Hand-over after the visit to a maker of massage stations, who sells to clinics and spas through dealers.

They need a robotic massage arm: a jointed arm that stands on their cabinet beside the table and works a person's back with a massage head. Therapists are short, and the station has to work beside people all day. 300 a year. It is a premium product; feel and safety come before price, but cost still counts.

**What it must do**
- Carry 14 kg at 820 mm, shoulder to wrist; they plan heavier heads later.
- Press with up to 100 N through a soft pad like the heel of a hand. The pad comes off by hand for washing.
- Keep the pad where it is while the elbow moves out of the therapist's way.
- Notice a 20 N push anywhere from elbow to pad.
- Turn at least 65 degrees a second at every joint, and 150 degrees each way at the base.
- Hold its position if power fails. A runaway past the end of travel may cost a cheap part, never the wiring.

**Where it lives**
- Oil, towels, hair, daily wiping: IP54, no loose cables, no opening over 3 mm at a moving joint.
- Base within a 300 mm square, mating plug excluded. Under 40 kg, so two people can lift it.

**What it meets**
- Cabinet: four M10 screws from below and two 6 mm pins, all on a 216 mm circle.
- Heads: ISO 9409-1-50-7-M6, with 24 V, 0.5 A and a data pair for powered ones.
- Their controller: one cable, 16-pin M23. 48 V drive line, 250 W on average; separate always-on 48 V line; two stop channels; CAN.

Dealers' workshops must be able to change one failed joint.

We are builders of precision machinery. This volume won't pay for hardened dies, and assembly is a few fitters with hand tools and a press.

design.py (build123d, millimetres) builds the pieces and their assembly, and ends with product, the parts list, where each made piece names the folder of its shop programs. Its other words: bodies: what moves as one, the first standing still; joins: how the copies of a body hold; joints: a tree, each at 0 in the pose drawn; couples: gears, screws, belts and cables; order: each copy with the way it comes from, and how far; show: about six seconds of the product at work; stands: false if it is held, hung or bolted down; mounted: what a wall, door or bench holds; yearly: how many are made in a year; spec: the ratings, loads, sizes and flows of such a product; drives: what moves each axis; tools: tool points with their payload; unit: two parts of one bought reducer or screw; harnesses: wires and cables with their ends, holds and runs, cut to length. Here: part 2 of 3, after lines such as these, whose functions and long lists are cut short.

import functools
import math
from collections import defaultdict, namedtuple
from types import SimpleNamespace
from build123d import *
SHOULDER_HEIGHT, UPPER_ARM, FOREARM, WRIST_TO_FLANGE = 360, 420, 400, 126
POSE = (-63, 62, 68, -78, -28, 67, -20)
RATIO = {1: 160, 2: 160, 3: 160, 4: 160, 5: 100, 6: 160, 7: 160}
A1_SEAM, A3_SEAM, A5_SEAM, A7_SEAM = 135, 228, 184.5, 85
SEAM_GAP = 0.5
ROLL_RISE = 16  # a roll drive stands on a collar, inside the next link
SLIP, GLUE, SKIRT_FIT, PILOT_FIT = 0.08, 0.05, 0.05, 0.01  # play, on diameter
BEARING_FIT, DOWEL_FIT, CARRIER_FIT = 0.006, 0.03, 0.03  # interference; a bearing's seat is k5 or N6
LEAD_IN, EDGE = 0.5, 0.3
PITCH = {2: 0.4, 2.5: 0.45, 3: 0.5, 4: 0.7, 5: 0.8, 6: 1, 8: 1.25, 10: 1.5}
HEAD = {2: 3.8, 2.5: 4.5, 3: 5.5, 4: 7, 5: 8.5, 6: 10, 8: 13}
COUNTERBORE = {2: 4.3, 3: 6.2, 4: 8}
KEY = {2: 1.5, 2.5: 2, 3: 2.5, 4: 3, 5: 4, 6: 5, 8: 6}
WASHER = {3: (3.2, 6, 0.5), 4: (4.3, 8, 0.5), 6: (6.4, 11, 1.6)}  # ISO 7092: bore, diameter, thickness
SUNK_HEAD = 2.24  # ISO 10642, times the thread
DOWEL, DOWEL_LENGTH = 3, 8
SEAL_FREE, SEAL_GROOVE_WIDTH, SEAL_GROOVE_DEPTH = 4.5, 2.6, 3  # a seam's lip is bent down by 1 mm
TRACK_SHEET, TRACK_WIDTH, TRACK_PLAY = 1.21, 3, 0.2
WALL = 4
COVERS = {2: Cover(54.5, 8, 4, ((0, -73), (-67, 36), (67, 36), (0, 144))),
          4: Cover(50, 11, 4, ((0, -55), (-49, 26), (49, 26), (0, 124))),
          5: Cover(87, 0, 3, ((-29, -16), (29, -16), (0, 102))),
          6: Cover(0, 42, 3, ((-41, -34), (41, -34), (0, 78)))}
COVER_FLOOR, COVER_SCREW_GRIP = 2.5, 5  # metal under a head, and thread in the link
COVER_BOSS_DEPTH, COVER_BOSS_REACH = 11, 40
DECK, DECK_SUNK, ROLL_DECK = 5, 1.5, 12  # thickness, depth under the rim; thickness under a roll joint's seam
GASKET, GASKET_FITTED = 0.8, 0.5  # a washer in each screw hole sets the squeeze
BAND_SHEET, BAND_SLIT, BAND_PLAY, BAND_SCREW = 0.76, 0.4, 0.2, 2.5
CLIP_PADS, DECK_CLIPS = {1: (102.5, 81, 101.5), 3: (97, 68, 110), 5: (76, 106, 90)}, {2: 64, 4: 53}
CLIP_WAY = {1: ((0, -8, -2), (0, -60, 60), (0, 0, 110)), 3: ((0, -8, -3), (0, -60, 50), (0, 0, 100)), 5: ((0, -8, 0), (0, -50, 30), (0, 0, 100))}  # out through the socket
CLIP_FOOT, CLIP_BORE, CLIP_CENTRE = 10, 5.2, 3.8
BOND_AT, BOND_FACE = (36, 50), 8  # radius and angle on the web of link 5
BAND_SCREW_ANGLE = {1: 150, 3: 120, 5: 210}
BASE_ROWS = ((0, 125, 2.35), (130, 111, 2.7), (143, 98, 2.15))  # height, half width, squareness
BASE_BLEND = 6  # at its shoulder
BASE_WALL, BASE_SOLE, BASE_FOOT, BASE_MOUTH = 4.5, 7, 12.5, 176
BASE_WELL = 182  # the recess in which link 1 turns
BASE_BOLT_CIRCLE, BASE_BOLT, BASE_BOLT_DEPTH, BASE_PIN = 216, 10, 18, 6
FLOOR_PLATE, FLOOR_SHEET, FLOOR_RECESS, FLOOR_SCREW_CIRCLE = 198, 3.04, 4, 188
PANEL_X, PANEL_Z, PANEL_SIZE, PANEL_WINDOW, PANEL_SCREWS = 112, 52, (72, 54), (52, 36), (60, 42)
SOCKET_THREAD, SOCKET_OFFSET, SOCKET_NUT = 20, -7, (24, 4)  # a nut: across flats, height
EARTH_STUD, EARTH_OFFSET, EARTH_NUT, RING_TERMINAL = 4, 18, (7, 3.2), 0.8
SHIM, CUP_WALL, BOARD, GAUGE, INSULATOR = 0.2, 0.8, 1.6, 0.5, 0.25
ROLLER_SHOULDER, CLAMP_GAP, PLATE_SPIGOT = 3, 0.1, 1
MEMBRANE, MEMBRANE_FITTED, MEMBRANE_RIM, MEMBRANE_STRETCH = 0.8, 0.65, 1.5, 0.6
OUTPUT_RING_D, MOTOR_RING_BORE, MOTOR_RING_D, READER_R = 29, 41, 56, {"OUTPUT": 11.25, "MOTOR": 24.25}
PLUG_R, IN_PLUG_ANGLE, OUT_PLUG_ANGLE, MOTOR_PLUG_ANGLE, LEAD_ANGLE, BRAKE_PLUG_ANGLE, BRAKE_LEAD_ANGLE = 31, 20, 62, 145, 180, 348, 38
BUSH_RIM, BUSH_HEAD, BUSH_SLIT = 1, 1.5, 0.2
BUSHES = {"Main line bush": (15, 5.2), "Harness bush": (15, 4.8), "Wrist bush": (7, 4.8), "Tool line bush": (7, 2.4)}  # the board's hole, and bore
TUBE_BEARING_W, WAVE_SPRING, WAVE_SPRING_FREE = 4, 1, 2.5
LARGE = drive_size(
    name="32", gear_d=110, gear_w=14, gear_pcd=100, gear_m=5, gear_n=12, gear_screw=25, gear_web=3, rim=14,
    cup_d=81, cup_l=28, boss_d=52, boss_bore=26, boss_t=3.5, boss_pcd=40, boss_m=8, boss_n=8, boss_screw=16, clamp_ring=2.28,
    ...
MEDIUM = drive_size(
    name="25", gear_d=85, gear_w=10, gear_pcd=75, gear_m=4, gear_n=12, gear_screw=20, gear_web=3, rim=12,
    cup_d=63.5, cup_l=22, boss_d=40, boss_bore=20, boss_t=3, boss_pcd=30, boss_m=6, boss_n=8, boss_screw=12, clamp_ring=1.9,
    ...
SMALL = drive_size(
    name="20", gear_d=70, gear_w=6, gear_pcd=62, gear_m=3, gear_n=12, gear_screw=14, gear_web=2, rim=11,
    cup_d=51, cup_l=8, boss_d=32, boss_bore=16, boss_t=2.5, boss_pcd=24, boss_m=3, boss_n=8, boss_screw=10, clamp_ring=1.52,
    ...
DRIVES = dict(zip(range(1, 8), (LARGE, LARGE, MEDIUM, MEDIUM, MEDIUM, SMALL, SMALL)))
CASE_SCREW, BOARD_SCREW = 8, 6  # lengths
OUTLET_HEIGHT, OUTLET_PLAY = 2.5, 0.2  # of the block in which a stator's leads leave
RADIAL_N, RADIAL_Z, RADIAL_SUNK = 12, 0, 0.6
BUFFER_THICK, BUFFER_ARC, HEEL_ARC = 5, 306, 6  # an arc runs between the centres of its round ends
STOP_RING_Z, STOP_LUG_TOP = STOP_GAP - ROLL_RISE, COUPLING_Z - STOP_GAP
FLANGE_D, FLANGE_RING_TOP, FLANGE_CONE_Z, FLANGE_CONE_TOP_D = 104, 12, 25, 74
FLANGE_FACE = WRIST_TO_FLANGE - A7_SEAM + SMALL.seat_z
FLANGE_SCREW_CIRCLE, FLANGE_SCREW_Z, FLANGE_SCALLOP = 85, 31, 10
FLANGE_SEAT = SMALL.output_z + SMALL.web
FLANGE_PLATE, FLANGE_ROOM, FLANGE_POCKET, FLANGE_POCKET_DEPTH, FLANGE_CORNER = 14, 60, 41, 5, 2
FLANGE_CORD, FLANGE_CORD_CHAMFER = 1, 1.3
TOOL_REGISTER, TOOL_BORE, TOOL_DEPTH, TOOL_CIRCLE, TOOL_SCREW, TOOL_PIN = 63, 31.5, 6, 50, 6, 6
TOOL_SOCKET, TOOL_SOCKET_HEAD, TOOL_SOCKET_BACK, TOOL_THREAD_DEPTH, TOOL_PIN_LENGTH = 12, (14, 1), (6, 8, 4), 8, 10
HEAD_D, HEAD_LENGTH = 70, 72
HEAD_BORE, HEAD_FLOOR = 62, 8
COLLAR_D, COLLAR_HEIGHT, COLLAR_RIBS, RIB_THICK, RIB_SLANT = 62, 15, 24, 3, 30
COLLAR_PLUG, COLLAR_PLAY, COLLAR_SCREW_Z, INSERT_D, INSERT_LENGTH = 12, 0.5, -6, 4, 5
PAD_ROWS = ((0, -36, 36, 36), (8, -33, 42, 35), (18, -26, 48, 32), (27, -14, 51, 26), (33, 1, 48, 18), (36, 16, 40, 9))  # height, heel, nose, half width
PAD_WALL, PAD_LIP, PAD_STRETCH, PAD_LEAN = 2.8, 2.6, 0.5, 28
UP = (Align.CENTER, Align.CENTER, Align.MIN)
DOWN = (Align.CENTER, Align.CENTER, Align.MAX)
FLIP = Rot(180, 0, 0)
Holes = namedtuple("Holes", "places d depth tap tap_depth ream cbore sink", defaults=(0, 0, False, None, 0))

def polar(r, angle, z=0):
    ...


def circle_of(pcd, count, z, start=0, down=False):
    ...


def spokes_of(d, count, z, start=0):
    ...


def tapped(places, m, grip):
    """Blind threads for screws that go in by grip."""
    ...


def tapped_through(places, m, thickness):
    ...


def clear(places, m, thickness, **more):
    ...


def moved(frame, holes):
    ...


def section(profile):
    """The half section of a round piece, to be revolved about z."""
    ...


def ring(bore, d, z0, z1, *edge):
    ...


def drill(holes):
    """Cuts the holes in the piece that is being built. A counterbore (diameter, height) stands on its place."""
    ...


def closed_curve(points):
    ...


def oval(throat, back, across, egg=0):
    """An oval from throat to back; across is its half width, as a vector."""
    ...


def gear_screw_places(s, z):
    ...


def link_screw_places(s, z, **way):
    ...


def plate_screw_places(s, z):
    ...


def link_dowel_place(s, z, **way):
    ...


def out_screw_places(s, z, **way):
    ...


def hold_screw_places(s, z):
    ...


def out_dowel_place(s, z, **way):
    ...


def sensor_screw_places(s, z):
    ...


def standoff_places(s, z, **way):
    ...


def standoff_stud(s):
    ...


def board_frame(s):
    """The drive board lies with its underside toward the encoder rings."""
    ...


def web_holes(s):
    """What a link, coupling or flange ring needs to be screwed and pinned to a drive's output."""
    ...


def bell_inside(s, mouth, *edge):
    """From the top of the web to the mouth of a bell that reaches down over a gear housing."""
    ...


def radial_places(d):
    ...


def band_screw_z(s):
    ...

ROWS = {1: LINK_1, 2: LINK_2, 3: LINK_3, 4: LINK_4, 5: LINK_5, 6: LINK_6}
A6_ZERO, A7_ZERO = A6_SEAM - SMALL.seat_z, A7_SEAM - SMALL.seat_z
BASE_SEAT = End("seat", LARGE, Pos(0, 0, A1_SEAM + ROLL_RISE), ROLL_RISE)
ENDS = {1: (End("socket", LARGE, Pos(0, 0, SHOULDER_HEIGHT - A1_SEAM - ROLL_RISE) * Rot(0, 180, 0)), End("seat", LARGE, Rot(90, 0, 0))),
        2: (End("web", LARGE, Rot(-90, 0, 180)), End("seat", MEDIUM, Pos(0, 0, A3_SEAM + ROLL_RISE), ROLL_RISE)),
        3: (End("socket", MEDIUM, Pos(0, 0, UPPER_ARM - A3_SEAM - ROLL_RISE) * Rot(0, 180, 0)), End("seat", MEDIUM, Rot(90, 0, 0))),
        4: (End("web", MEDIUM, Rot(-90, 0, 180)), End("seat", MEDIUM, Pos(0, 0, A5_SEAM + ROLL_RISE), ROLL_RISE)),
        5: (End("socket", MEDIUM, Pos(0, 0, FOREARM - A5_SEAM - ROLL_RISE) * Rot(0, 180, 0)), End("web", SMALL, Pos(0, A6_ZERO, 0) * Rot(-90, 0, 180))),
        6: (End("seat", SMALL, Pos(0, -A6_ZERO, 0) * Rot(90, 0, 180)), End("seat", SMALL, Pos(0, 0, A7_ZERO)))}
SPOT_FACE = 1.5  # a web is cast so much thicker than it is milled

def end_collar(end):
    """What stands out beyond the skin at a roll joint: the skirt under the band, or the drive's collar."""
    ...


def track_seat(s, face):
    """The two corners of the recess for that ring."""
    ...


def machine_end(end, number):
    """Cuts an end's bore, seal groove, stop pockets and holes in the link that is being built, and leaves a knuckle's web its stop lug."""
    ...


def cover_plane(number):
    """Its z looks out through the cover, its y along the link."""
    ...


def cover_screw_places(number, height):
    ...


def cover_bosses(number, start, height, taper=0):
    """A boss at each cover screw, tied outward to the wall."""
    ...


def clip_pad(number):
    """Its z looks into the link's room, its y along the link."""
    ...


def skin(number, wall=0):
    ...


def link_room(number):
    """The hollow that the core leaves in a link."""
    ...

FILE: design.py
def cover_threads(number):
    """At the heel of a knuckle the thread goes through the web."""
    m, places, heel = COVERS[number].m, cover_screw_places(number, 0), int(number in (2, 4))
    return [tapped(places[heel:], m, COVER_SCREW_GRIP), *[tapped_through(places[:1], m, COVER_BOSS_DEPTH)] * heel]


def bond_place():
    """Link 5 houses no drive, so it has an earth screw of its own, on a spot face of its web."""
    return ENDS[5][1].frame * Pos(polar(*BOND_AT, SMALL.output_z + SMALL.web + SPOT_FACE - 0.5))


def bond_thread():
    return [tapped_through([bond_place()], 3, SMALL.web + SPOT_FACE + 0.5)._replace(cbore=(BOND_FACE, 2))]


def make_link(number):
    """A hollow casting that sweeps from a bending joint, which it carries from one side, back to a roll joint on the centre line."""
    with BuildPart() as link:
        add(skin(number))
        for end in ENDS[number]:
            if end.rise or end.kind == "socket":
                add(end.frame * end_collar(end))
        add(link_room(number), mode=Mode.SUBTRACT)
        if number in COVERS:
            split(bisect_by=cover_plane(number), keep=Keep.BOTTOM)
            drill(cover_threads(number))
        for end in ENDS[number]:
            machine_end(end, number)
        if number == 5:
            drill(bond_thread())
    return link.part


def cover_holes(number):
    m = COVERS[number].m
    return [clear(cover_screw_places(number, GASKET_FITTED + COVER_FLOOR), m, COVER_FLOOR, cbore=(COUNTERBORE[m], 66))]


def cover_room(number):
    with BuildPart() as room:
        add(skin(number, WALL))
        add(cover_bosses(number, -6, 80, taper=-2), mode=Mode.SUBTRACT)
    return room.part


@functools.cache
def make_cover(number):
    with BuildPart() as cover:
        add(skin(number))
        split(bisect_by=cover_plane(number).offset(GASKET_FITTED), keep=Keep.TOP)
        add(cover_room(number), mode=Mode.SUBTRACT)
        drill(cover_holes(number))
    return cover.part


def washer_holes(places, m):
    return [Holes(places, WASHER[m][1], GASKET)]


def make_cover_gasket(number):
    """Flat, with the outline of its cover's rim."""
    plane = cover_plane(number).offset(GASKET_FITTED)
    rim = make_cover(number).faces().filter_by(GeomType.PLANE).sort_by(SortBy.AREA)
    with BuildPart() as gasket:
        extrude(plane.to_local_coords([f for f in rim if f.normal_at().dot(plane.z_dir) < -0.99][-1]), GASKET, dir=(0, 0, 1))
        drill(washer_holes([Pos(x, y, GASKET) for x, y in COVERS[number].screws], COVERS[number].m))
    return gasket.part


# ---------------------------------------------------------------- base

PANEL = Plane(origin=(PANEL_X, 0, PANEL_Z), x_dir=(0, 1, 0), z_dir=(1, 0, 0))


def base_plan(z, half, squareness):
    turns = [math.radians(15 * k) for k in range(24)]
    return closed_curve([polar(half / (abs(math.cos(t)) ** squareness + abs(math.sin(t)) ** squareness) ** (1 / squareness), math.degrees(t), z) for t in turns])


def base_skin(rows=BASE_ROWS):
    with BuildPart() as drum:
        loft([base_plan(*row) for row in rows], ruled=True)
        fillet(drum.edges().filter_by_position(Axis.Z, rows[1][0] - 1, rows[1][0] + 1), BASE_BLEND)
    return drum.part


def panel_screw_places(height):
    return [Pos(x * PANEL_SCREWS[0] / 2, y * PANEL_SCREWS[1] / 2, height) for x in (-1, 1) for y in (-1, 1)]


def base_holes():
    return [tapped(circle_of(BASE_BOLT_CIRCLE, 4, 0, 45, down=True), BASE_BOLT, BASE_BOLT_DEPTH),
            Holes(circle_of(BASE_BOLT_CIRCLE, 2, 0, 90, down=True), BASE_PIN, BASE_PIN + 1, ream=True),
            tapped(circle_of(FLOOR_SCREW_CIRCLE, 6, FLOOR_RECESS, down=True), 3, 4.5)]


def panel_threads():
    return moved(PANEL.location, [tapped(panel_screw_places(0), 3, 4.5)])


def base_room():
    """The hollow of the base, with a rim for the floor plate, bosses for its pins and bolts, and a pad behind the connector panel."""
    (_, foot, low), (height, shoulder, high) = BASE_ROWS[:2]
    with BuildPart() as room:
        loft([base_plan(z, foot + (shoulder - foot) * z / height - BASE_WALL, low + (high - low) * z / height) for z in (BASE_SOLE, A1_SEAM - ROLL_DECK)])
        with BuildSketch():
            Circle(FLOOR_PLATE / 2 + BASE_WALL)
            SlotCenterToCenter(BASE_BOLT_CIRCLE, 2.2 * BASE_PIN, rotation=90)
        extrude(amount=BASE_FOOT, mode=Mode.SUBTRACT)
        with BuildSketch():
            with PolarLocations(BASE_BOLT_CIRCLE / 2 + 15, 4, 45):
                SlotCenterToCenter(30, 2.2 * BASE_BOLT)
        extrude(amount=BASE_BOLT_DEPTH + 11, mode=Mode.SUBTRACT)
        with BuildSketch(PANEL.offset(-10)):
            RectangleRounded(PANEL_SIZE[0] + 10, PANEL_SIZE[1] + 10, 10)
        extrude(amount=30, mode=Mode.SUBTRACT)
    return room.part


def make_base():
    with BuildPart() as base:
        add(base_skin())
        revolve(section(ring(0, BASE_WELL, A1_SEAM, A1_SEAM + ROLL_RISE)), Axis.Z, mode=Mode.SUBTRACT)
        add(BASE_SEAT.frame * end_collar(BASE_SEAT))
        add(base_room(), mode=Mode.SUBTRACT)
        Cylinder(BASE_MOUTH / 2, BASE_FOOT + 1, align=UP, mode=Mode.SUBTRACT)
        Cylinder(FLOOR_PLATE / 2 + 0.5, FLOOR_RECESS, align=UP, mode=Mode.SUBTRACT)
        with BuildSketch(PANEL):
            RectangleRounded(PANEL_SIZE[0] + 1, PANEL_SIZE[1] + 1, 7)
        extrude(amount=20, mode=Mode.SUBTRACT)
        with BuildSketch(PANEL):
            RectangleRounded(*PANEL_WINDOW, 7)
        extrude(amount=-11, mode=Mode.SUBTRACT)
        drill(base_holes() + panel_threads())
        machine_end(BASE_SEAT, 0)
    return base.part


def floor_plate_holes():
    return [clear(circle_of(FLOOR_SCREW_CIRCLE, 6, FLOOR_SHEET), 3, FLOOR_SHEET, sink=SUNK_HEAD * 3)]


def make_floor_plate():
    with BuildPart() as plate:
        Cylinder(FLOOR_PLATE / 2, FLOOR_SHEET, align=UP)
        drill(floor_plate_holes())
    return plate.part


def make_floor_gasket():
    with BuildPart() as gasket:
        revolve(section(ring(BASE_MOUTH, FLOOR_PLATE, 0, GASKET)), Axis.Z)
        drill(washer_holes(circle_of(FLOOR_SCREW_CIRCLE, 6, GASKET), 3))
    return gasket.part


def earth_thread():
    return [tapped_through([Pos(EARTH_OFFSET, 0, FLOOR_SHEET)], EARTH_STUD, FLOOR_SHEET)]


def make_connector_panel():
    with BuildPart() as panel:
        with BuildSketch():
            RectangleRounded(*PANEL_SIZE, 6.5)
            with Locations((SOCKET_OFFSET, 0)):
                Circle(SOCKET_THREAD / 2 + 0.2, mode=Mode.SUBTRACT)
        extrude(amount=FLOOR_SHEET)
        drill([clear(panel_screw_places(FLOOR_SHEET), 3, FLOOR_SHEET), *earth_thread()])
    return panel.part


def make_panel_gasket():
    with BuildPart() as gasket:
        with BuildSketch():
            RectangleRounded(*PANEL_SIZE, 6.5)
            RectangleRounded(*PANEL_WINDOW, 7, mode=Mode.SUBTRACT)
        extrude(amount=GASKET)
        drill(washer_holes(panel_screw_places(GASKET), 3))
    return gasket.part


# ---------------------------------------------------------------- flange and massage head


def flange_ring_profile():
    s, face = SMALL, SMALL.seat_z + SEAM_GAP
    spigot = (s.coupling_d - SLIP) / 2
    return [(FLANGE_D / 2, face, 1), (FLANGE_D / 2, FLANGE_RING_TOP, EDGE), (spigot, FLANGE_RING_TOP), (spigot, FLANGE_SEAT, FLANGE_CORNER + EDGE),
            *bell_inside(s, face + TRACK_SHEET, EDGE), *track_seat(s, face)[::-1]]


def flange_screw_places(z):
    return circle_of(FLANGE_SCREW_CIRCLE, 8, z, 22.5)


def flange_ring_holes():
    return [*web_holes(SMALL), tapped_through(flange_screw_places(FLANGE_SEAT), 3, FLANGE_SEAT - SMALL.heads_top - 0.8)]


def make_flange_ring():
    """The A7 coupling; its rim is the polished ring under the wrist."""
    with BuildPart() as part:
        revolve(section(flange_ring_profile()), Axis.Z)
        drill(flange_ring_holes())
    return part.part


def tool_flange_profile():
    s, floor, hole, under, mouth = SMALL, FLANGE_FACE - TOOL_DEPTH, TOOL_SOCKET / 2, FLANGE_FACE - FLANGE_PLATE, FLANGE_RING_TOP + CLAMP_GAP
    head, sunk = TOOL_SOCKET_HEAD[0] / 2 + 0.1, floor - TOOL_SOCKET_HEAD[1]
    return [(s.coupling_d / 2, mouth, FLANGE_CORD_CHAMFER), (FLANGE_D / 2, mouth, EDGE), (FLANGE_D / 2, FLANGE_CONE_Z), (FLANGE_CONE_TOP_D / 2, floor),
            (TOOL_REGISTER / 2, floor), (TOOL_REGISTER / 2, FLANGE_FACE, LEAD_IN), (TOOL_BORE / 2, FLANGE_FACE, LEAD_IN), (TOOL_BORE / 2, floor),
            (head, floor), (head, sunk), (hole, sunk), (hole, under + FLANGE_POCKET_DEPTH), (FLANGE_POCKET / 2, under + FLANGE_POCKET_DEPTH), (FLANGE_POCKET / 2, under, LEAD_IN),
            (FLANGE_ROOM / 2, under), (FLANGE_ROOM / 2, FLANGE_SEAT, EDGE), (s.coupling_d / 2, FLANGE_SEAT, FLANGE_CORNER)]


def tool_flange_holes():
    pin, *threads = circle_of(TOOL_CIRCLE, 8, FLANGE_FACE)
    return [tapped(threads, TOOL_SCREW, TOOL_THREAD_DEPTH), Holes([pin], TOOL_PIN, TOOL_DEPTH, ream=True),
            clear(flange_screw_places(FLANGE_SCREW_Z), 3, FLANGE_SCREW_Z - FLANGE_SEAT, cbore=(FLANGE_SCALLOP, 9))]


def make_tool_flange():
    """Link 7, with the face of ISO 9409-1-50-7-M6."""
    with BuildPart() as flange:
        revolve(section(tool_flange_profile()), Axis.Z)
        drill(tool_flange_holes())
    return flange.part


def head_body_profile():
    skirt, register = 1 - TOOL_DEPTH, TOOL_REGISTER / 2 + 0.05
    return [(register, skirt, LEAD_IN), (HEAD_D / 2, skirt, 1), (HEAD_D / 2, HEAD_LENGTH, 1), (HEAD_BORE / 2, HEAD_LENGTH, 1), (HEAD_BORE / 2, HEAD_FLOOR),
            (TOOL_BORE / 2, HEAD_FLOOR), (TOOL_BORE / 2, 0), (register, 0)]


def head_body_holes():
    return [clear(circle_of(TOOL_CIRCLE, 4, 0, 45, down=True), TOOL_SCREW, HEAD_FLOOR), Holes(circle_of(TOOL_CIRCLE, 1, 0, down=True), TOOL_PIN, TOOL_PIN_LENGTH - TOOL_DEPTH + 0.3, ream=True),
            clear(spokes_of(HEAD_D - 2 * EDGE, 3, HEAD_LENGTH + COLLAR_SCREW_Z), 3, (HEAD_D - HEAD_BORE) / 2, sink=SUNK_HEAD * 3)]


def make_head_body():
    """A cup that centres on the 63 mm register of ISO 9409-1."""
    with BuildPart() as body:
        revolve(section(head_body_profile()), Axis.Z)
        drill(head_body_holes())
    return body.part


def pad_ovals(wall=0):
    top = PAD_ROWS[-1][0]
    return [oval(Vector(heel + wall, 0, z * (1 - wall / top)), Vector(nose - wall * (1 + z / top / 2), 0, z * (1 - wall / top)), Vector(0, half - wall * (1 - (z / top) ** 4 / 2), 0))
            for z, heel, nose, half in PAD_ROWS]


def insert_places():
    return spokes_of(HEAD_BORE - COLLAR_PLAY, 3, COLLAR_SCREW_Z)


def make_head_collar():
    """The last over which the pad is stretched, a neck for the pad's lip, a ring of slanted ribs, and a plug for the head's body."""
    with BuildPart() as collar:
        plug, neck = (HEAD_BORE - COLLAR_PLAY) / 2, COLLAR_HEIGHT + PAD_LIP
        loft([Pos(0, 0, COLLAR_HEIGHT) * face for face in pad_ovals(PAD_WALL - PAD_STRETCH)])
        split(bisect_by=Plane.XY.offset(neck))
        revolve(section([(0, -COLLAR_PLUG), (plug, -COLLAR_PLUG, 1), (plug, neck), (0, neck)]), Axis.Z)
        twist = math.degrees(COLLAR_HEIGHT * math.tan(math.radians(RIB_SLANT)) / (HEAD_D / 2))
        rib = Pos(COLLAR_D / 2, 0) * Face.make_rect(HEAD_D - COLLAR_D - 1, RIB_THICK)
        with PolarLocations(0, COLLAR_RIBS):
            add(Solid.make_loft([rib.outer_wire(), (Pos(0, 0, COLLAR_HEIGHT) * Rot(0, 0, -twist) * rib).outer_wire()], ruled=True))
        drill([Holes(insert_places(), INSERT_D, INSERT_LENGTH + 1)])
    return collar.part


def pad_room():
    """The hollow of the pad, narrowed at its mouth by the lip."""
    with BuildPart() as room:
        loft(pad_ovals(PAD_WALL))
        split(bisect_by=Plane.XY.offset(PAD_LIP))
        Cylinder(COLLAR_D / 2, PAD_LIP, align=UP)
    return room.part


def make_pad():
    """A silicone skin shaped like the heel of a hand; it is peeled off to be washed."""
    with BuildPart() as pad:
        loft(pad_ovals())
        add(pad_room(), mode=Mode.SUBTRACT)
    return pad.part


# ---------------------------------------------------------------- bought parts


def make_round(profile):
    with BuildPart() as part:
        revolve(section(profile), Axis.Z)
    return part.part


def make_screw(standard, m, length):
    head = {"ISO4762": [(m / 2, 0), (HEAD[m] / 2, 0), (HEAD[m] / 2, m, m / 10), (0, m)],
            "ISO7380": [(m / 2, 0), (0.94 * m, 0), (0.94 * m, 0.1 * m), (0.4 * m, 0.55 * m), (0, 0.55 * m)],
            "ISO10642": [(m / 2, (1 - SUNK_HEAD) * m / 2), (SUNK_HEAD * m / 2, 0), (0, 0)]}[standard]
    with BuildPart() as screw:
        revolve(section([(0, -length), (m / 2, -length, m / 10), *head]), Axis.Z)
        with BuildSketch(Plane.XY.offset(head[-1][1])):
            RegularPolygon((KEY[m] if standard == "ISO4762" else 0.6 * m) / 2, 6, major_radius=False)
        extrude(amount=-m / 2, mode=Mode.SUBTRACT)
    return screw.part


def make_pin(d, length):
    return make_round([(0, 0), (d / 2, 0, d / 10), (d / 2, length, d / 10), (0, length)])


def make_standoff(s):
    length = s.standoff_z - s.board_z
    with BuildPart() as post:
        with BuildSketch():
            RegularPolygon(HEAD[s.case_m] / 2, 6, major_radius=False)
        extrude(amount=length)
        Cylinder(s.case_m / 2, standoff_stud(s), align=DOWN)
        drill([Holes([Pos(0, 0, length)], s.case_m, BOARD_SCREW)])
    return post.part


def race(r, width):
    return [(r, 0.4), (r, width / 2 - 0.6), (r + 0.6, width / 2), (r, width / 2 + 0.6), (r, width - 0.4)]


def make_inner_ring(bore, od, width):
    land, middle = bore / 2 + (od - bore) / 5, (bore + od) / 4 - 0.02
    return make_round([(bore / 2, 0, 0.2), (land, 0), (land, 0.4), *race(middle, width), (land, width - 0.4), (land, width), (bore / 2, width, 0.2)])


def make_outer_ring(bore, od, width):
    land, middle = od / 2 - (od - bore) / 5, (bore + od) / 4 + 0.02
    return make_round([(od / 2, 0, 0.2), (od / 2, width, 0.2), (land, width), (land, width - 0.4), *race(middle, width)[::-1], (land, 0.4), (land, 0)])


def make_circular_spline(s):
    with BuildPart() as spline:
        revolve(section(ring(s.cup_d + 0.4, s.gear_d, -s.gear_w, 0, EDGE)), Axis.Z)
        drill([clear(gear_screw_places(s, 0), s.gear_m, s.gear_w)])
    return spline.part


def make_flexspline(s):
    r, floor, back, bore = s.cup_d / 2, s.cup_l - 1.5, s.cup_l - s.boss_t, s.boss_bore / 2
    with BuildPart() as cup:
        revolve(section([(r - CUP_WALL, -s.gear_w), (r, -s.gear_w), (r, floor, 1), (s.boss_d / 2, floor), (s.boss_d / 2, s.cup_l), (bore, s.cup_l), (bore, back),
                         (s.boss_d / 2, back), (s.boss_d / 2, floor - CUP_WALL), (r - CUP_WALL, floor - CUP_WALL, 0.7)]), Axis.Z)
        drill([clear(circle_of(s.boss_pcd, s.boss_n, s.cup_l), s.boss_m, s.boss_t)])
    return cup.part


def make_wave_generator(s):
    """The oval cam and its ball bearing are drawn as one round body."""
    bore, r, w = s.hub_d / 2, s.cup_d / 2 - CUP_WALL - 0.2, s.gear_w
    return make_round([(bore, -w, EDGE), (r, -w, EDGE), (r, 0, EDGE), (0.72 * r, 0), (0.72 * r, -w / 2), (bore + 3.5, -w / 2), (bore + 3.5, 0), (bore, 0, EDGE)])


def make_stator(s):
    """Lamination stack, potted end windings, and the potted outlet in which the leads leave."""
    r, bore, potting = s.motor_d / 2, s.motor_gap_d / 2, s.motor_d / 2 - 1.8
    front, rear = s.stack_top + s.winding, s.stack_z - s.winding
    with BuildPart() as stator:
        revolve(section([(bore + 0.5, rear, 1), (potting, rear, 1), (potting, s.stack_z), (r, s.stack_z), (r, s.stack_top, 0.2), (potting, s.stack_top), (potting, front, 1),
                         (bore + 0.5, front, 1), (bore + 0.5, s.stack_top), (bore, s.stack_top), (bore, s.stack_z), (bore + 0.5, s.stack_z)]), Axis.Z)
        with BuildSketch(Plane.XY.offset(rear)):
            SlotCenterPoint(polar((potting - 2 + s.lead_r) / 2, LEAD_ANGLE), polar(s.lead_r, LEAD_ANGLE), s.lead_d)
        extrude(amount=OUTLET_HEIGHT)
        with Locations(polar(s.lead_r, LEAD_ANGLE, s.brake_top)):
            Cylinder(s.lead_d / 2, rear - s.brake_top, align=UP)
    return stator.part


def brake_screw_z(s):
    return s.shield_top - 0.5 - s.brake_screw


def make_brake_body(s):
    """Friction plate, armature and coil body, round the disc's room."""
    r, bore, disc, mouth = s.brake_d / 2, s.hub_d / 2 + 3, s.brake_pcd / 2 - s.brake_m, (s.shaft_d + s.bearing_od) / 4 + 0.5
    with BuildPart() as body:
        revolve(section([(bore, s.brake_z), (r, s.brake_z, EDGE), (r, s.brake_top - 5), (r - 1, s.brake_top - 5), (r - 1, s.brake_top - 1.5), (r, s.brake_top - 1.5), (r, s.brake_top),
                         (mouth, s.brake_top), (mouth, s.brake_top - 1.5), (disc, s.brake_top - 1.5), (disc, s.brake_top - 4), (bore, s.brake_top - 4)]), Axis.Z)
        drill([clear(circle_of(s.brake_pcd, 3, brake_screw_z(s), down=True), s.brake_m, s.brake_l, cbore=(COUNTERBORE[s.brake_m], 5))])
    return body.part


def make_brake_disc(s):
    """The hub is pressed up to the rear bearing's inner ring. The disc slides on its splines, and is drawn as one with it."""
    bore, disc, z = s.hub_d / 2, s.brake_pcd / 2 - s.brake_m - 0.5, s.brake_top
    return make_round([(bore, z - 9, EDGE), (bore + 2.4, z - 9), (bore + 2.4, z - 3.9), (disc, z - 3.9), (disc, z - 1.6), (bore + 2.4, z - 1.6), (bore + 2.4, z), (bore, z, EDGE)])

def make_rotor(s):
    return make_round(ring(s.rotor_bore, s.motor_gap_d - 1.2, s.stack_z, s.stack_top, 0.2))


def make_wave_spring(s):
    """Its waves are drawn as a flat ring of the fitted height."""
    return make_round(ring(s.bearing_od - 3, s.bearing_od - 0.3, 0, WAVE_SPRING))


def make_output_encoder_ring(s):
    """Its steel carrier is pressed on the tube, and is drawn off to open the gear."""
    bore, r = (s.tube_d - CARRIER_FIT) / 2, OUTPUT_RING_D / 2
    return make_round([(bore, s.magnet_z), (r, s.magnet_z), (r, s.magnet_z + 2), (bore + 1, s.magnet_z + 2), (bore + 1, s.tube_bearing_z - 0.3), (bore, s.tube_bearing_z - 0.3)])


def make_motor_encoder_ring(s):
    """Its dished steel carrier reaches round the output's ring."""
    bore, band, r, back = (s.hub_d + s.hub_fit - CARRIER_FIT) / 2, MOTOR_RING_BORE / 2, MOTOR_RING_D / 2, s.shaft_z + 1.2
    return make_round([(bore, s.shaft_z), (band, s.shaft_z), (band, s.magnet_z), (r, s.magnet_z), (r, back), (bore + 1.5, back), (bore + 1.5, back + 2.3), (bore, back + 2.3)])


def make_washer(m):
    bore, d, thickness = WASHER[m]
    return make_round(ring(bore, d, 0, thickness))


def make_insert():
    return make_round(ring(3, INSERT_D, -INSERT_LENGTH, 0))


def make_input_seal(s):
    r, od, w = s.tube_d / 2, s.input_seal_od / 2, s.input_seal_w
    return make_round([(r + 0.8, -w), (od, -w, EDGE), (od, 0), (r + 0.8, 0), (r, -w / 3)])


def make_o_ring(bore, cord):
    with BuildPart() as seal:
        Torus((bore + cord) / 2, cord / 2)
    return seal.part


def make_seam_seal(s):
    """A body that is wedged in the groove, and a lip that leans outward; it is drawn 0.3 into its track."""
    r, half, tip = s.seal_d / 2, SEAL_GROOVE_WIDTH / 2 + 0.1, SEAL_GROOVE_DEPTH + SEAM_GAP + 0.3
    return make_round([(r - half, 0, EDGE), (r + half, 0, EDGE), (r + half, 1.6), (r - 0.6, 1.6), (r + 1.1, tip - 0.4), (r + 0.7, tip), (r - half, 1.6)])


def make_gauge(s):
    """As thick as its solder tabs, which reach under the sensor board."""
    with BuildPart() as gauge:
        Box(s.gauge_l, s.spoke - 0.6, GAUGE, align=UP)
    return gauge.part


def make_bush(name):
    """Slit, so that it goes round a finished harness after the plug has passed the board's hole."""
    r, bore = BUSHES[name][0] / 2 + 0.05, BUSHES[name][1] / 2
    with BuildPart() as bush:
        revolve(section([(bore, -0.8), (r, -0.8), (r + 0.3, 0), (r, 0), (r, BOARD), (r + BUSH_RIM, BOARD), (r + BUSH_RIM, BOARD + BUSH_HEAD, EDGE), (bore, BOARD + BUSH_HEAD)]), Axis.Z)
        Box(2 * r, BUSH_SLIT, 10, align=(Align.MIN, Align.CENTER, Align.CENTER), mode=Mode.SUBTRACT)
    return bush.part


def make_cable_clip():
    with BuildPart() as clip:
        with BuildSketch(Plane.XZ):
            with Locations((0, CLIP_CENTRE)):
                Circle(CLIP_BORE / 2 + 1.1)
                Circle(CLIP_BORE / 2, mode=Mode.SUBTRACT)
                Rectangle(CLIP_BORE / 2, CLIP_BORE, align=(Align.CENTER, Align.MIN), mode=Mode.SUBTRACT)
        extrude(amount=0.3 * CLIP_FOOT, both=True)
        Box(CLIP_FOOT, CLIP_FOOT, 1, align=UP)
    return clip.part


def socket_pins(z):
    return circle_of(13, 11, z) + circle_of(6, 5, z)


def make_base_socket():
    """M23 panel socket."""
    with BuildPart() as socket:
        revolve(section([(0, -12), (SOCKET_THREAD / 2, -12), (SOCKET_THREAD / 2, 0), (13, 0), (13, 4, LEAD_IN), (11.5, 4), (11.5, 20, LEAD_IN), (9.5, 20), (9.5, 8), (0, 8)]), Axis.Z)
        with Locations(*socket_pins(8)):
            Cylinder(0.5, 7, align=UP)
    return socket.part


def make_tool_socket():
    """Its face is flush with the floor of the centring recess; a JST SH socket in its back looks sideways."""
    knurl, head, sunk = TOOL_SOCKET / 2 + 0.04, TOOL_SOCKET_HEAD[0] / 2, -TOOL_SOCKET_HEAD[1]
    with BuildPart() as socket:
        revolve(section([(0, -3), (knurl, -3, EDGE), (knurl, sunk), (head, sunk), (head, 0, EDGE), (0, 0)]), Axis.Z)
        with Locations((0, 0, -3)):
            Box(*TOOL_SOCKET_BACK, align=DOWN)
        drill([Holes(circle_of(5, 4, 0), 1, 2.5)])
    return socket.part


def make_nut(m, flats, height):
    with BuildPart() as nut:
        with BuildSketch():
            RegularPolygon(flats / 2, 6, major_radius=False)
            Circle(m / 2, mode=Mode.SUBTRACT)
        extrude(amount=height)
    return nut.part


# ---------------------------------------------------------------- where the links stand

BODY = ("base", *(f"link {number}" for number in range(1, 8)))


def link_frames():
    """Each link's place in the product. Link 7 has the A7 drive's zero."""
    a1, a2, a3, a4, a5, a6, a7 = POSE
    shoulder = Rot(0, 0, 180 + a1) * Pos(0, 0, SHOULDER_HEIGHT)
    upper_arm = shoulder * Rot(0, a2, 0)
    elbow = upper_arm * Rot(0, 0, a3) * Pos(0, 0, UPPER_ARM)
    forearm = elbow * Rot(0, -a4, 0)
    wrist = forearm * Rot(0, 0, a5) * Pos(0, 0, FOREARM)
    hand = wrist * Rot(0, a6, 0)
    return [Location(), shoulder * FLIP, upper_arm, elbow * Rot(0, 180, 0), forearm * Rot(0, 0, 180), wrist * FLIP, hand, hand * Pos(0, 0, A7_ZERO) * Rot(0, 0, a7)]


LINK = link_frames()
HOUSED_IN = {1: 0, 2: 1, 3: 2, 4: 3, 5: 4, 6: 6, 7: 6}  # both wrist drives sit in link 6
TURNS = {1: 1, 2: 2, 3: 3, 4: 4, 5: 5, 6: 5, 7: 7}
SEAT = {1: BASE_SEAT, 2: ENDS[1][1], 3: ENDS[2][1], 4: ENDS[3][1], 5: ENDS[4][1], 6: ENDS[6][0], 7: ENDS[6][1]}
HOUSING = {axis: LINK[HOUSED_IN[axis]] * SEAT[axis].frame for axis in DRIVES}
OUTPUT = {**{axis: LINK[axis] * ENDS[axis][0].frame for axis in range(1, 6)}, 6: LINK[5] * ENDS[5][1].frame, 7: LINK[7]}


def point(frame, *local):
    return [round(v, 2) for v in (frame * Pos(*local)).position]


def way(frame, *local):
    return [round(v, 6) for v in (frame * Pos(*(local or (0, 0, 1)))).position - frame.position]


# ---------------------------------------------------------------- list of pieces

PIECES, PLACES, BODIES, JOINS = {}, defaultdict(list), {name: [] for name in BODY}, []


def made(name, material, finish, **more):
    PIECES[name] = {"folder": name.lower().replace(" ", "_"), "material": material, "finish": finish, **more}


def bought(name, sold_as, material, finish, grams, **more):
    PIECES[name] = {"bought": sold_as, "material": material, "finish": finish, "grams": grams, **more}


def bought_bearing(name, s, sold_as, grams):
    bought(f"{name} inner {s.name}", sold_as, "bearing steel", "ground steel", round(0.44 * grams, 1))
    bought(f"{name} outer {s.name}", sold_as, "bearing steel", "ground steel", round(0.56 * grams, 1))


def gear_name(axis):
    return f"{DRIVES[axis].name} i{RATIO[axis]}"


# By size: grams of the gear's three parts, stator and rotor, brake body and disc, and the three bearings; the motor's N m and N m/A; the brake's N m.
# Gears, motors and brakes are of catalogue sizes, with bores and windings made to order
CATALOGUE = {"32": ((445, 135, 310), (464, 191), (320, 55), (400, 29, 6), 2.3, 0.21, 3.2),
             "25": ((210, 84, 126), (273, 112), (150, 32), (200, 24, 4), 1.25, 0.18, 1.32),
             "20": ((62, 24, 44), (84, 33), (55, 16), (90, 6, 2), 0.25, 0.125, 0.32)}
GAUGE_HANDS = {"Right": 45, "Left": -45}  # the grid's angle; the two hands take turns round the spokes, so that torque puts the bridge out of balance

for size in (LARGE, MEDIUM, SMALL):
    n, (_, motor_grams, brake_grams, bearing_grams, motor_torque, winding, brake_torque) = size.name, CATALOGUE[size.name]
    for name in ("Gear housing", "Pressure plate", "Output flange"):
        made(f"{name} {n}", "aluminium 7075-T6", "aluminium")
    for name in ("Motor housing", "Brake housing"):
        made(f"{name} {n}", "aluminium 6061-T6", "aluminium")
    made(f"Torque sensor {n}", "alloy steel 42CrMo4", "steel")
    made(f"Motor shaft {n}", "alloy steel 42CrMo4", "steel")
    made(f"Central tube {n}", "stainless steel 304", "stainless steel")
    made(f"Seal track {n}", "stainless spring steel 301", "stainless steel")
    made(f"Membrane {n}", "rubber NBR", "black rubber")
    made(f"Clamp ring {n}", "wear steel 450 HB", "blackened steel")
    made(f"Drive board {n}", "FR4", "green")
    motor = f"frameless torque motor {size.motor_d} x {size.stack}, bore {size.rotor_bore}, {motor_torque} N m, 48 V, wound for {winding} N m per A rms, with thermistor"
    bought(f"Stator {n}", motor, "laminated silicon steel, potted copper", "copper", motor_grams[0])
    bought(f"Rotor {n}", motor, "steel ring with neodymium magnets", "nickel", motor_grams[1])
    brake = f"slim spring-applied brake {brake_torque} N m, 48 V, splined hub with bore {size.hub_d}, {size.brake_d} x {size.brake_l}, flange"
    bought(f"Brake body {n}", brake, "mild steel S235", "zinc steel", brake_grams[0])
    bought(f"Brake disc {n}", brake, "steel hub, disc with linings", "black linings", brake_grams[1])
    bought_bearing("Crossed roller bearing", size, f"crossed roller bearing {size.roller_bore} x {size.roller_od} x {size.roller_w}, preloaded, sealed", bearing_grams[0])
    bought_bearing("Shaft bearing", size, f"thin section bearing {size.shaft_d} x {size.bearing_od} x {size.bearing_w}, radial, C3, sealed", bearing_grams[1])
    bought_bearing("Tube bearing", size, f"thin section bearing {size.tube_d} x {size.tube_bearing_od} x {TUBE_BEARING_W}, radial, C3, shielded", bearing_grams[2])
    bought(f"Wave spring {n}", f"wave washer for bearing preload {size.bearing_od - 3} x {size.bearing_od} x {WAVE_SPRING} fitted, {WAVE_SPRING_FREE} high when free", "spring steel", "blackened steel", 0.5, flexible=True)
    bought(f"Input seal {n}", f"shaft seal {size.tube_d} x {size.input_seal_od} x {size.input_seal_w}, NBR", "rubber NBR", "black rubber", 1)
    bought(f"Seam seal {n}", f"axial lip seal {size.seal_d - SEAL_GROOVE_WIDTH:g} x {size.seal_d + SEAL_GROOVE_WIDTH:g}, {SEAL_FREE} high when free, low-friction FKM", "rubber FKM", "black rubber", round(size.seal_d / 30, 1))
    bought(f"Friction shim {n}", f"diamond-coated friction shim for a size {n} flexspline", "steel", "dark grey steel", round(size.boss_d ** 2 / 1100, 1))
    bought(f"Motor encoder ring {n}", f"nonius encoder ring, axial, 64 and 63 pole pairs of 1.28 mm poles, on a carrier with bore {size.hub_d}", "steel with bonded ferrite", "black", 36)
    bought(f"Output encoder ring {n}", f"nonius encoder ring, axial, 32 and 31 pole pairs of 1.28 mm poles, on a carrier with bore {size.tube_d}", "steel with bonded ferrite", "black", 6)
    length, m, stud = round(size.standoff_z - size.board_z, 1), size.case_m, standoff_stud(size)
    bought(f"Standoff {n}", f"male-female hexagon standoff M{m} x {length:g} + {stud}", "brass", "brass", round(length * m * m / 42, 1),
           threads=[{"male": True, "d": m, "pitch": PITCH[m], "from": [0, 0, 0], "to": [0, 0, -stud]},
                    {"male": False, "d": m, "pitch": PITCH[m], "from": [0, 0, length], "to": [0, 0, length - BOARD_SCREW]}])
for axis, size in DRIVES.items():
    for name, material, grams in zip(("Circular spline", "Flexspline", "Wave generator"), ("cast iron", "alloy steel", "bearing steel"), CATALOGUE[size.name][0]):
        bought(f"{name} {gear_name(axis)}", f"strain wave reducer, hollow {'short cup' if size is SMALL else 'cup'} component set {size.name}, {RATIO[axis]} to 1{', high-torque, at least 239 N m on average' if size is LARGE else ''}", material, "grey steel", grams)
for size in (LARGE, MEDIUM):
    made(f"Coupling {size.name}", "aluminium 7075-T6", "aluminium")
    made(f"Band {size.name}", "stainless steel 304", "stainless steel", flexible=True)
for size in (MEDIUM, SMALL):
    made(f"Sensor board {size.name}", "FR4", "green")
    for hand, angle in GAUGE_HANDS.items():
        bought(f"{hand} strain gauge {size.name}", f"foil shear gauge {size.gauge_l} mm, grid at {angle:+} degrees, 1000 ohm, encapsulated, with solder tabs", "polyimide", "amber plastic", size.gauge_l / 400)
for name in ("Base", *(f"Link {number}" for number in ROWS), *(f"Cover {number}" for number in COVERS)):
    made(name, "aluminium A356", "#f4f3ee paint")  # solution treated and aged to T6 before milling, and with fillets in the cored corners
for name in ("Floor gasket", "Panel gasket", *(f"Cover gasket {number}" for number in COVERS)):
    made(name, "foam", "grey rubber")  # the foam is closed-cell silicone
for name in ("Floor plate", "Connector panel"):
    made(name, "aluminium 5052-H32", "aluminium")
made("Flange ring", "aluminium 7075-T6", "polished aluminium")
made("Tool flange", "aluminium 7075-T6", "anodised aluminium")
made("Head body", "acetal (POM)", "black plastic")
made("Head collar", "PETG", "#1f86b4 plastic")
made("Massage pad", "silicone", "#e9e5c8 rubber")
for size in (LARGE, MEDIUM, SMALL):
    made(f"Board insulator {size.name}", "PET", "white plastic")
for size in (LARGE, MEDIUM):
    for name in ("Stop ring", "Knuckle stop ring"):
        made(f"{name} {size.name}", "alloy steel 42CrMo4", "blackened steel")  # from tube that is sold quenched and tempered, 30 HRC
    made(f"Stop buffer {size.name}", "rubber PU", "black rubber")  # cast sheet, 70 Shore A
for name, (hole, bore) in BUSHES.items():
    bought(name, f"slit strain relief bush for a {hole} mm hole, bore {bore}", "rubber EPDM", "black rubber", round(hole * hole / 250, 1))
for m, (bore, d, thickness) in WASHER.items():
    bought(f"Washer M{m}", f"small plain washer {bore} x {d} x {thickness}", "stainless steel 304", "stainless steel", round((d * d - bore * bore) * thickness / 160, 2))
bought("Cable clip", "self-adhesive cable clip 10 x 10, for 5 mm", "PA6", "white plastic", 0.2)
bought("Base socket", "circular connector M23, 16 pins, panel, with O-ring, IP67, 160 V, 8 A", "brass", "nickel", 48,
       threads=[{"male": True, "d": SOCKET_THREAD, "pitch": 1.5, "from": [0, 0, 0], "to": [0, 0, -12]}])
bought("Socket nut", "panel nut M20 x 1.5", "brass", "nickel", 6, threads=[{"male": False, "d": SOCKET_THREAD, "pitch": 1.5, "from": [0, 0, 0], "to": [0, 0, 4]}])
bought("Tool socket", "circular connector, 4 pins, flush knurled press-in socket with seal, IP67, 50 V, 1 A", "brass", "nickel", 3)

# ---------------------------------------------------------------- putting it together


def put(piece, place, body):
    """Places one more copy of a piece on a body, and gives its name."""
    PLACES[piece].append(place)
    BODIES.setdefault(body, []).append(f"{piece}-{len(PLACES[piece])}")
    return BODIES[body][-1]


def standard(piece, sold_as, places, body, **more):
    PIECES[piece] = {"bought": sold_as, **more}
    return [put(piece, place, body) for place in places]


def screws(m, length, places, body, kind="Screw"):
    norm, grade = {"Screw": ("ISO4762", 12.9), "Button screw": ("ISO7380", 10.9), "Sunk screw": ("ISO10642", 10.9)}[kind]
    return standard(f"{kind} M{m}x{length}", f"{norm} M{m}x{length} {grade} with locking and sealing patch", places, body, **({"finish": "blackened steel"} if kind == "Sunk screw" else {}))


def washers(m, places, body):
    return [put(f"Washer M{m}", place, body) for place in places]


def pin(d, length, place, body):
    """A dowel that stands half out of the face at that place."""
    return standard(f"Dowel {d}x{length}", f"ISO2338 {d}x{length}", [place * Pos(0, 0, -length / 2)], body)[0]


def step(copies, frame, side=1, travel=60):
    return {"put": [copies] if isinstance(copies, str) else list(copies), "from": way(frame, 0, 0, side), "travel": travel}


def group(name, first, *steps):
    return {"group": name, "steps": [{"put": [first]}, *steps]}


def build_drive(axis):
    """Places the pieces of one drive. Gives the steps that build it aside, and the copies that links and harnesses meet."""
    s, fixed, out = DRIVES[axis], HOUSING[axis], OUTPUT[axis]
    still, turning, fast = BODY[HOUSED_IN[axis]], BODY[TURNS[axis]], f"A{axis} rotor"
    n, sensor_size, bush = s.name, (SMALL if s is SMALL else MEDIUM).name, {1: "Main line bush", 7: "Tool line bush"}.get(axis, s.bush)

    def bearing(name, z, inner, outer):
        return [put(f"{name} inner {n}", fixed * Pos(0, 0, z), inner), put(f"{name} outer {n}", fixed * Pos(0, 0, z), outer)]

    def on(frame, places):
        return [frame * place for place in places]

    shaft, rotor, seal = (put(f"{name} {n}", fixed, fast) for name in ("Motor shaft", "Rotor", "Input seal"))
    front, rear = (bearing("Shaft bearing", z, fast, still) for z in (s.front_bearing_z, s.brake_top))
    rotor_group = group(f"A{axis} shaft", shaft, step(rotor, fixed), step(front, fixed), step(seal, fixed))

    flange, sensor, tube = (put(f"{name} {n}", out, turning) for name in ("Output flange", "Torque sensor", "Central tube"))
    rollers, flexspline = bearing("Crossed roller bearing", s.roller_z, turning, still), put(f"Flexspline {gear_name(axis)}", out, turning)
    membrane = put(f"Membrane {n}", out * Pos(0, 0, s.spoke_z - MEMBRANE), turning)
    ring_z = s.cup_l - s.boss_t - s.clamp_ring
    dowel = pin(DOWEL, DOWEL_LENGTH, out * out_dowel_place(s, s.output_z)[0], turning)
    gauges = [put(f"{hand} strain gauge {sensor_size}", out * Rot(0, 0, 90 * k) * Pos(s.gauge_r, 0, s.output_z), turning) for k, hand in enumerate(2 * [*GAUGE_HANDS])]
    sensor_board, front_bush = (put(name, out * Pos(0, 0, s.sensor_board_z), turning) for name in (f"Sensor board {sensor_size}", bush))
    output_group = group(
        f"A{axis} output", flange, step(rollers, out), step(membrane, out), step(sensor, out),
        step([dowel, *screws(s.hold_m, s.hold_screw, on(out, hold_screw_places(s, s.output_z - s.hold_m - 0.2)), turning)], out),
        step(put(f"Friction shim {n}", out * Pos(0, 0, s.cup_l), turning), out, -1), step(flexspline, out, -1),
        step(put(f"Clamp ring {n}", out * Pos(0, 0, ring_z), turning), out, -1),
        step(screws(s.boss_m, s.boss_screw, on(out, circle_of(s.boss_pcd, s.boss_n, ring_z, down=True)), turning), out, -1),
        step(tube, out, -1, 80), step(gauges, out), step(put(f"Board insulator {n}", out * Pos(0, 0, s.land_z), turning), out), step(sensor_board, out),
        step([front_bush, *screws(2, BOARD_SCREW, on(out, sensor_screw_places(s, s.sensor_board_z + BOARD)), turning)], out))

    case, stator, shield, brake, housing, plate = (put(f"{name} {n}", fixed, still) for name in ("Motor housing", "Stator", "Brake housing", "Brake body", "Gear housing", "Pressure plate"))
    spring = put(f"Wave spring {n}", fixed * Pos(0, 0, s.front_bearing_z + s.bearing_w), still)
    disc, motor_ring, generator = put(f"Brake disc {n}", fixed, fast), put(f"Motor encoder ring {n}", fixed, fast), put(f"Wave generator {gear_name(axis)}", fixed, fast)
    steady, output_ring = bearing("Tube bearing", s.tube_bearing_z, turning, fast), put(f"Output encoder ring {n}", out, turning)
    board, rear_bush = (put(name, fixed * board_frame(s), still) for name in (f"Drive board {n}", bush))
    board_screws = screws(s.case_m, BOARD_SCREW, on(fixed, standoff_places(s, s.board_z - BOARD, down=True)), still, "Button screw")
    drive_group = group(
        f"A{axis} drive", case, step(stator, fixed, -1), step(spring, fixed, -1), step(f"@A{axis} shaft", fixed, -1, 100), step(shield, fixed, -1), step(rear, fixed, -1),
        step([*screws(s.case_m, CASE_SCREW, on(fixed, circle_of(s.case_pcd, 3, s.brake_top, 30, down=True)), still),
              *(put(f"Standoff {n}", place, still) for place in on(fixed, standoff_places(s, s.standoff_z, down=True)))], fixed, -1),
        step([brake, disc], fixed, -1), step(screws(s.brake_m, s.brake_screw, on(fixed, circle_of(s.brake_pcd, 3, brake_screw_z(s), down=True)), still), fixed, -1),
        step(motor_ring, fixed, -1),  # ring and wave generator are each pressed on against an anvil under the shaft's other end
        step([generator, put(f"Circular spline {gear_name(axis)}", fixed, still)], fixed), step(housing, fixed),
        step(screws(s.gear_m, s.gear_screw, on(fixed, gear_screw_places(s, s.gear_web)), still), fixed),
        step(f"@A{axis} output", fixed, 1, 130), step(plate, fixed), step(screws(3, s.plate_screw, on(fixed, plate_screw_places(s, s.plate_top)), still), fixed),
        step(steady, fixed, -1), step(output_ring, fixed, -1), step(board, fixed, -1), step([rear_bush, *board_screws], fixed, -1))

    JOINS.extend([a, b, "glue"] for a, b in [(stator, case), (rotor, shaft), (steady[1], shaft), (tube, sensor), *((gauge, sensor) for gauge in gauges)])
    JOINS.extend([a, b, "press"] for a, b in [*((each, shaft) for each in (generator, disc, seal, front[0], rear[0], motor_ring)), (output_ring, tube), (dowel, sensor)])
    JOINS.extend([[rear_bush, board, "snap"], [front_bush, sensor_board, "snap"], *([gauge, sensor_board, "solder"] for gauge in gauges)])
    return SimpleNamespace(steps=[rotor_group, output_group, drive_group], stator=stator, rotor=rotor, generator=generator, flexspline=flexspline, brake=brake,
                           board=board, sensor_board=sensor_board, rear_bush=rear_bush, front_bush=front_bush)


UNIT = {axis: build_drive(axis) for axis in DRIVES}


def fit_stop(axis, link):
    """The steps that bond a joint's buffer to its ring, and then into its pocket, while a jig on the drive's dowel clocks the lug. In a knuckle, which has no collar, the jig also centres the ring."""
    s, rise, body = DRIVES[axis], SEAT[axis].rise, BODY[HOUSED_IN[axis]]
    frame, kind = HOUSING[axis] * Pos(0, 0, ROLL_RISE - rise), "Stop ring" if rise else "Knuckle stop ring"
    stop, buffer = put(f"{kind} {s.name}", frame, body), put(f"Stop buffer {s.name}", frame * Pos(0, 0, STOP_RING_Z - BUFFER_THICK), body)
    JOINS.extend([buffer, other, "glue"] for other in (stop, link))  # two-part structural polyurethane adhesive, on bare, roughened and primed faces
    return [group(f"A{axis} stop", stop, step(buffer, frame, -1, 20)), step(f"@A{axis} stop", frame, 1, 40)]


def mount_drive(axis):
    """The steps that bolt a drive into its link, and lay the stop and the seal of its seam."""
    s, frame, rise, number = DRIVES[axis], HOUSING[axis], SEAT[axis].rise, HOUSED_IN[axis]
    body, link = BODY[number], f"Link {number}-1" if number else "Base-1"
    dowel = pin(DOWEL, DOWEL_LENGTH, frame * link_dowel_place(s, s.seat_z)[0], body)
    seal = put(f"Seam seal {s.name}", frame * Pos(0, 0, s.seat_z - rise - SEAL_GROOVE_DEPTH), body)
    JOINS.append([dowel, link, "press"])
    return [*UNIT[axis].steps, step(dowel, frame), *(fit_stop(axis, link) if s is not SMALL else ()), step(seal, frame), step(f"@A{axis} drive", frame, 1, 110),
            step(screws(s.link_m, s.link_screw, [frame * p for p in link_screw_places(s, s.plate_top)], body), frame)]


def glue_track(axis, copy):
    """The step that glues a seal's track into the piece that the axis turns."""
    s, frame = DRIVES[axis], OUTPUT[axis]
    track = put(f"Seal track {s.name}", frame * Pos(0, 0, s.seat_z - SEAT[axis].rise + SEAM_GAP), BODY[TURNS[axis]])
    JOINS.append([track, copy, "glue"])
    return step(track, frame, -1, 20)


def prepared_link(number):
    """A link with its seal tracks and its cable clip stuck in."""
    link, pad = put(f"Link {number}", LINK[number], BODY[number]), LINK[number] * clip_pad(number)
    clip, tracks = put("Cable clip", pad, BODY[number]), [glue_track(axis, link) for axis in DRIVES if TURNS[axis] == number]
    JOINS.append([clip, link, "glue"])
    stuck = step(clip, pad) if number in DECK_CLIPS else {"put": [clip], "path": [way(LINK[number], *move) for move in CLIP_WAY[number]]}
    return group(f"link {number}", link, *tracks, stuck)


def mount_on_output(axis, copy, side=1):
    """The steps that join a web to a drive's output."""
    s, frame = DRIVES[axis], OUTPUT[axis]
    return [step(copy, frame, side), step(screws(s.out_m, s.out_screw, [frame * p for p in out_screw_places(s, s.output_z + s.web)], BODY[TURNS[axis]]), frame)]


def mount_rolling_link(axis):
    """Coupling, link, radial screws and band."""
    s, frame, body = DRIVES[axis], OUTPUT[axis], BODY[axis]
    seam = frame * Rot(0, 0, BAND_SCREW_ANGLE[axis])
    band_screw = seam * spokes_of(s.skirt_d + 2 * BAND_SHEET, 1, band_screw_z(s))[0]
    return [*mount_on_output(axis, put(f"Coupling {s.name}", frame, body)),
            prepared_link(axis), step(f"@link {axis}", frame, 1, 80),
            *(step(screws(s.radial_m, s.radial_screw, [frame * p], body, "Sunk screw"), frame * p, 1, 25) for p in radial_places(s.skirt_d - 2 * RADIAL_SUNK)),
            {"put": [put(f"Band {s.name}", seam, body)], "in_place": "opened"}, step(screws(BAND_SCREW, 4, [band_screw], body, "Button screw"), band_screw, 1, 20)]


def lay_gasket(piece, frame, m, holes, body):
    """The steps for a gasket and for the washers in its holes, on which the screws tighten."""
    return [step(put(piece, frame * Pos(0, 0, (GASKET_FITTED - GASKET) / 2), body), frame), step(washers(m, [frame * hole for hole in holes], body), frame)]


def close_cover(number):
    cover, frame, body = COVERS[number], LINK[number] * cover_plane(number).location, BODY[number]
    places = [LINK[number] * p for p in cover_screw_places(number, GASKET_FITTED + COVER_FLOOR)]
    return [*lay_gasket(f"Cover gasket {number}", frame, cover.m, [Pos(x, y) for x, y in cover.screws], body), step(put(f"Cover {number}", LINK[number], body), frame),
            step(screws(cover.m, round(GASKET_FITTED + COVER_FLOOR + COVER_SCREW_GRIP), places, body), frame)]


ON_PANEL = PANEL.location * Pos(0, 0, GASKET_FITTED)
SOCKET = ON_PANEL * Pos(SOCKET_OFFSET, 0, FLOOR_SHEET)
EARTH_RINGS = ON_PANEL * Pos(EARTH_OFFSET, 0, -EARTH_NUT[1])  # two ring terminals lie between the stud's nuts


def fit_panel():
    body = BODY[0]
    stud = screws(EARTH_STUD, 12, [ON_PANEL * Pos(EARTH_OFFSET, 0, FLOOR_SHEET)], body, "Button screw")
    nuts = standard("Earth nut", f"ISO4032 M{EARTH_STUD}", [EARTH_RINGS, EARTH_RINGS * Pos(0, 0, -2 * RING_TERMINAL - EARTH_NUT[1])], body)
    return [group("panel", put("Connector panel", ON_PANEL, body), step([put("Base socket", SOCKET, body), *stud], ON_PANEL),
                  *(step(nut, ON_PANEL, -1) for nut in (put("Socket nut", ON_PANEL * Pos(SOCKET_OFFSET, 0, -SOCKET_NUT[1]), body), *nuts))),
            *lay_gasket("Panel gasket", PANEL.location, 3, panel_screw_places(0), body), step("@panel", ON_PANEL),
            step(screws(3, 8, [ON_PANEL * p for p in panel_screw_places(FLOOR_SHEET)], body), ON_PANEL)]


def close_floor():
    body, under = BODY[0], Pos(0, 0, FLOOR_RECESS) * FLIP
    plate = under * Pos(0, 0, GASKET_FITTED)
    return [*lay_gasket("Floor gasket", under, 3, circle_of(FLOOR_SCREW_CIRCLE, 6, 0), body), step(put("Floor plate", plate, body), under),
            step(screws(3, 8, [plate * p for p in floor_plate_holes()[0].places], body, "Sunk screw"), under)]


def fit_flange_and_head():
    body, frame = BODY[7], LINK[7]
    face = frame * Pos(0, 0, FLANGE_FACE)
    bell, flange, socket = put("Flange ring", frame, body), put("Tool flange", frame, body), put("Tool socket", face * Pos(0, 0, -TOOL_DEPTH), body)
    dowel, cup = pin(TOOL_PIN, TOOL_PIN_LENGTH, face * Pos(TOOL_CIRCLE / 2, 0, TOOL_PIN_LENGTH / 2 - TOOL_DEPTH), body), put("Head body", face, body)
    collar, pad = put("Head collar", face * Pos(0, 0, HEAD_LENGTH), body), put("Massage pad", face * Pos(0, 0, HEAD_LENGTH + COLLAR_HEIGHT), body)
    inserts = {standard("Insert", f"INSERT M3x{INSERT_LENGTH}", [place], body)[0]: place for place in (face * Pos(0, 0, HEAD_LENGTH) * p for p in insert_places())}
    seal = standard("Flange seal", f"ORING {SMALL.coupling_d}x{FLANGE_CORD}", [frame * Pos(0, 0, FLANGE_RING_TOP + 0.4 * FLANGE_CORD)], body)
    bolts = [face * p for p in circle_of(TOOL_CIRCLE, 4, HEAD_FLOOR, 45)]
    JOINS.extend([[socket, flange, "press"], [pad, collar, "snap"]])
    JOINS.extend([insert, collar, "press"] for insert in inserts)  # pressed in hot, so that the plastic flows round their knurl
    return [group("flange ring", bell, glue_track(7, bell)), *mount_on_output(7, "@flange ring"), step(seal, frame), group("flange", flange, step(socket, frame)), step("@flange", frame),
            step([dowel, *screws(3, 8, [frame * p for p in flange_screw_places(FLANGE_SCREW_Z)], body, "Button screw")], frame), step(cup, frame),
            step(washers(TOOL_SCREW, bolts, body), frame, 1, 100), step(screws(TOOL_SCREW, 16, [p * Pos(0, 0, WASHER[TOOL_SCREW][2]) for p in bolts], body), frame, 1, 100),
            group("collar", collar, *(step(insert, place, 1, 20) for insert, place in inserts.items())), step("@collar", frame),
            *(step(screws(3, 8, [face * p], body, "Sunk screw"), face * p, 1, 20) for p in head_body_holes()[-1].places), step(pad, frame * Rot(0, PAD_LEAN, 0))]


ORDER = [{"put": [put("Base", LINK[0], BODY[0])]}, *fit_panel(), *mount_drive(1), *close_floor(), *mount_rolling_link(1),
         *mount_drive(2), prepared_link(2), *mount_on_output(2, "@link 2"), *mount_drive(3), *mount_rolling_link(3),
         *mount_drive(4), prepared_link(4), *mount_on_output(4, "@link 4"), *mount_drive(5), *mount_rolling_link(5),
         group("wrist", put("Link 6", LINK[6], BODY[6]), *mount_drive(6), *mount_drive(7)), *mount_on_output(6, "@wrist", -1),
         step(BOND_SCREW := screws(3, 6, [LINK[5] * bond_place() * Pos(0, 0, RING_TERMINAL)], BODY[5], "Button screw")[0], OUTPUT[6]),
         *fit_flange_and_head(), *(each for number in COVERS for each in close_cover(number))]

# ---------------------------------------------------------------- harnesses

WIRE = {"+48V": (22, "red"), "GND": (22, "black"), "+48V_LOGIC": (24, "orange"), "PE": (22, "green-yellow"), "STOP1": (28, "yellow"), "STOP2": (28, "violet"),
        "CAN_H": (28, "white"), "CAN_L": (28, "blue"), "+3V3": (28, "red"), "SCL": (28, "grey"), "SDA": (28, "brown"),
        "U": (22, "brown"), "V": (22, "black"), "W": (22, "grey"), "NTC": (28, "white"), "BRAKE_P": (24, "orange"), "BRAKE_N": (24, "blue"),
        "+24V": (28, "orange"), "TOOL_A": (28, "white"), "TOOL_B": (28, "blue")}
BUS_AMPS = {1: 5, 2: 4.2, 3: 2.8, 4: 2.1, 5: 1.2, 6: 0.6, 7: 0.3}  # into each joint, at work
LOGIC_AMPS, TOOL_AMPS, SIGNAL_AMPS = 0.25, 0.5, 0.01
# The arm parts at each long roll joint by a pair of plugs: the copy on which it lies, its place in the link, its length's and its rows' direction.
# At A1 and A3 a loop behind the pair lets the link be lifted 75 mm, clear of it; the pair of A5 lies under a cover.
# The adhesive holder of each pair is not drawn
PARTING_PLUG = {1: ("Coupling 32-1", (0, 62.5, 162), (1, 0, 0), (0, 1, 0)), 3: ("Coupling 25-1", (0, 50.5, 134.5), (1, 0, 0), (0, 1, 0)), 5: ("Link 5-1", (0, 89.2, 43), (0, 0, 1), (1, 0, 0))}
# Runs inside the links, as free lengths and places where they are led: from the joint to that pair, on to the clip, and from there to the next plug
TO_PAIR = {1: (110, (8, 0, 151), (28, 11, 149), (42, 37, 156), (36, 58, 160)), 3: (93, (7, 0, 125), (24, 8, 122), (36, 29, 128), (31, 47, 132))}
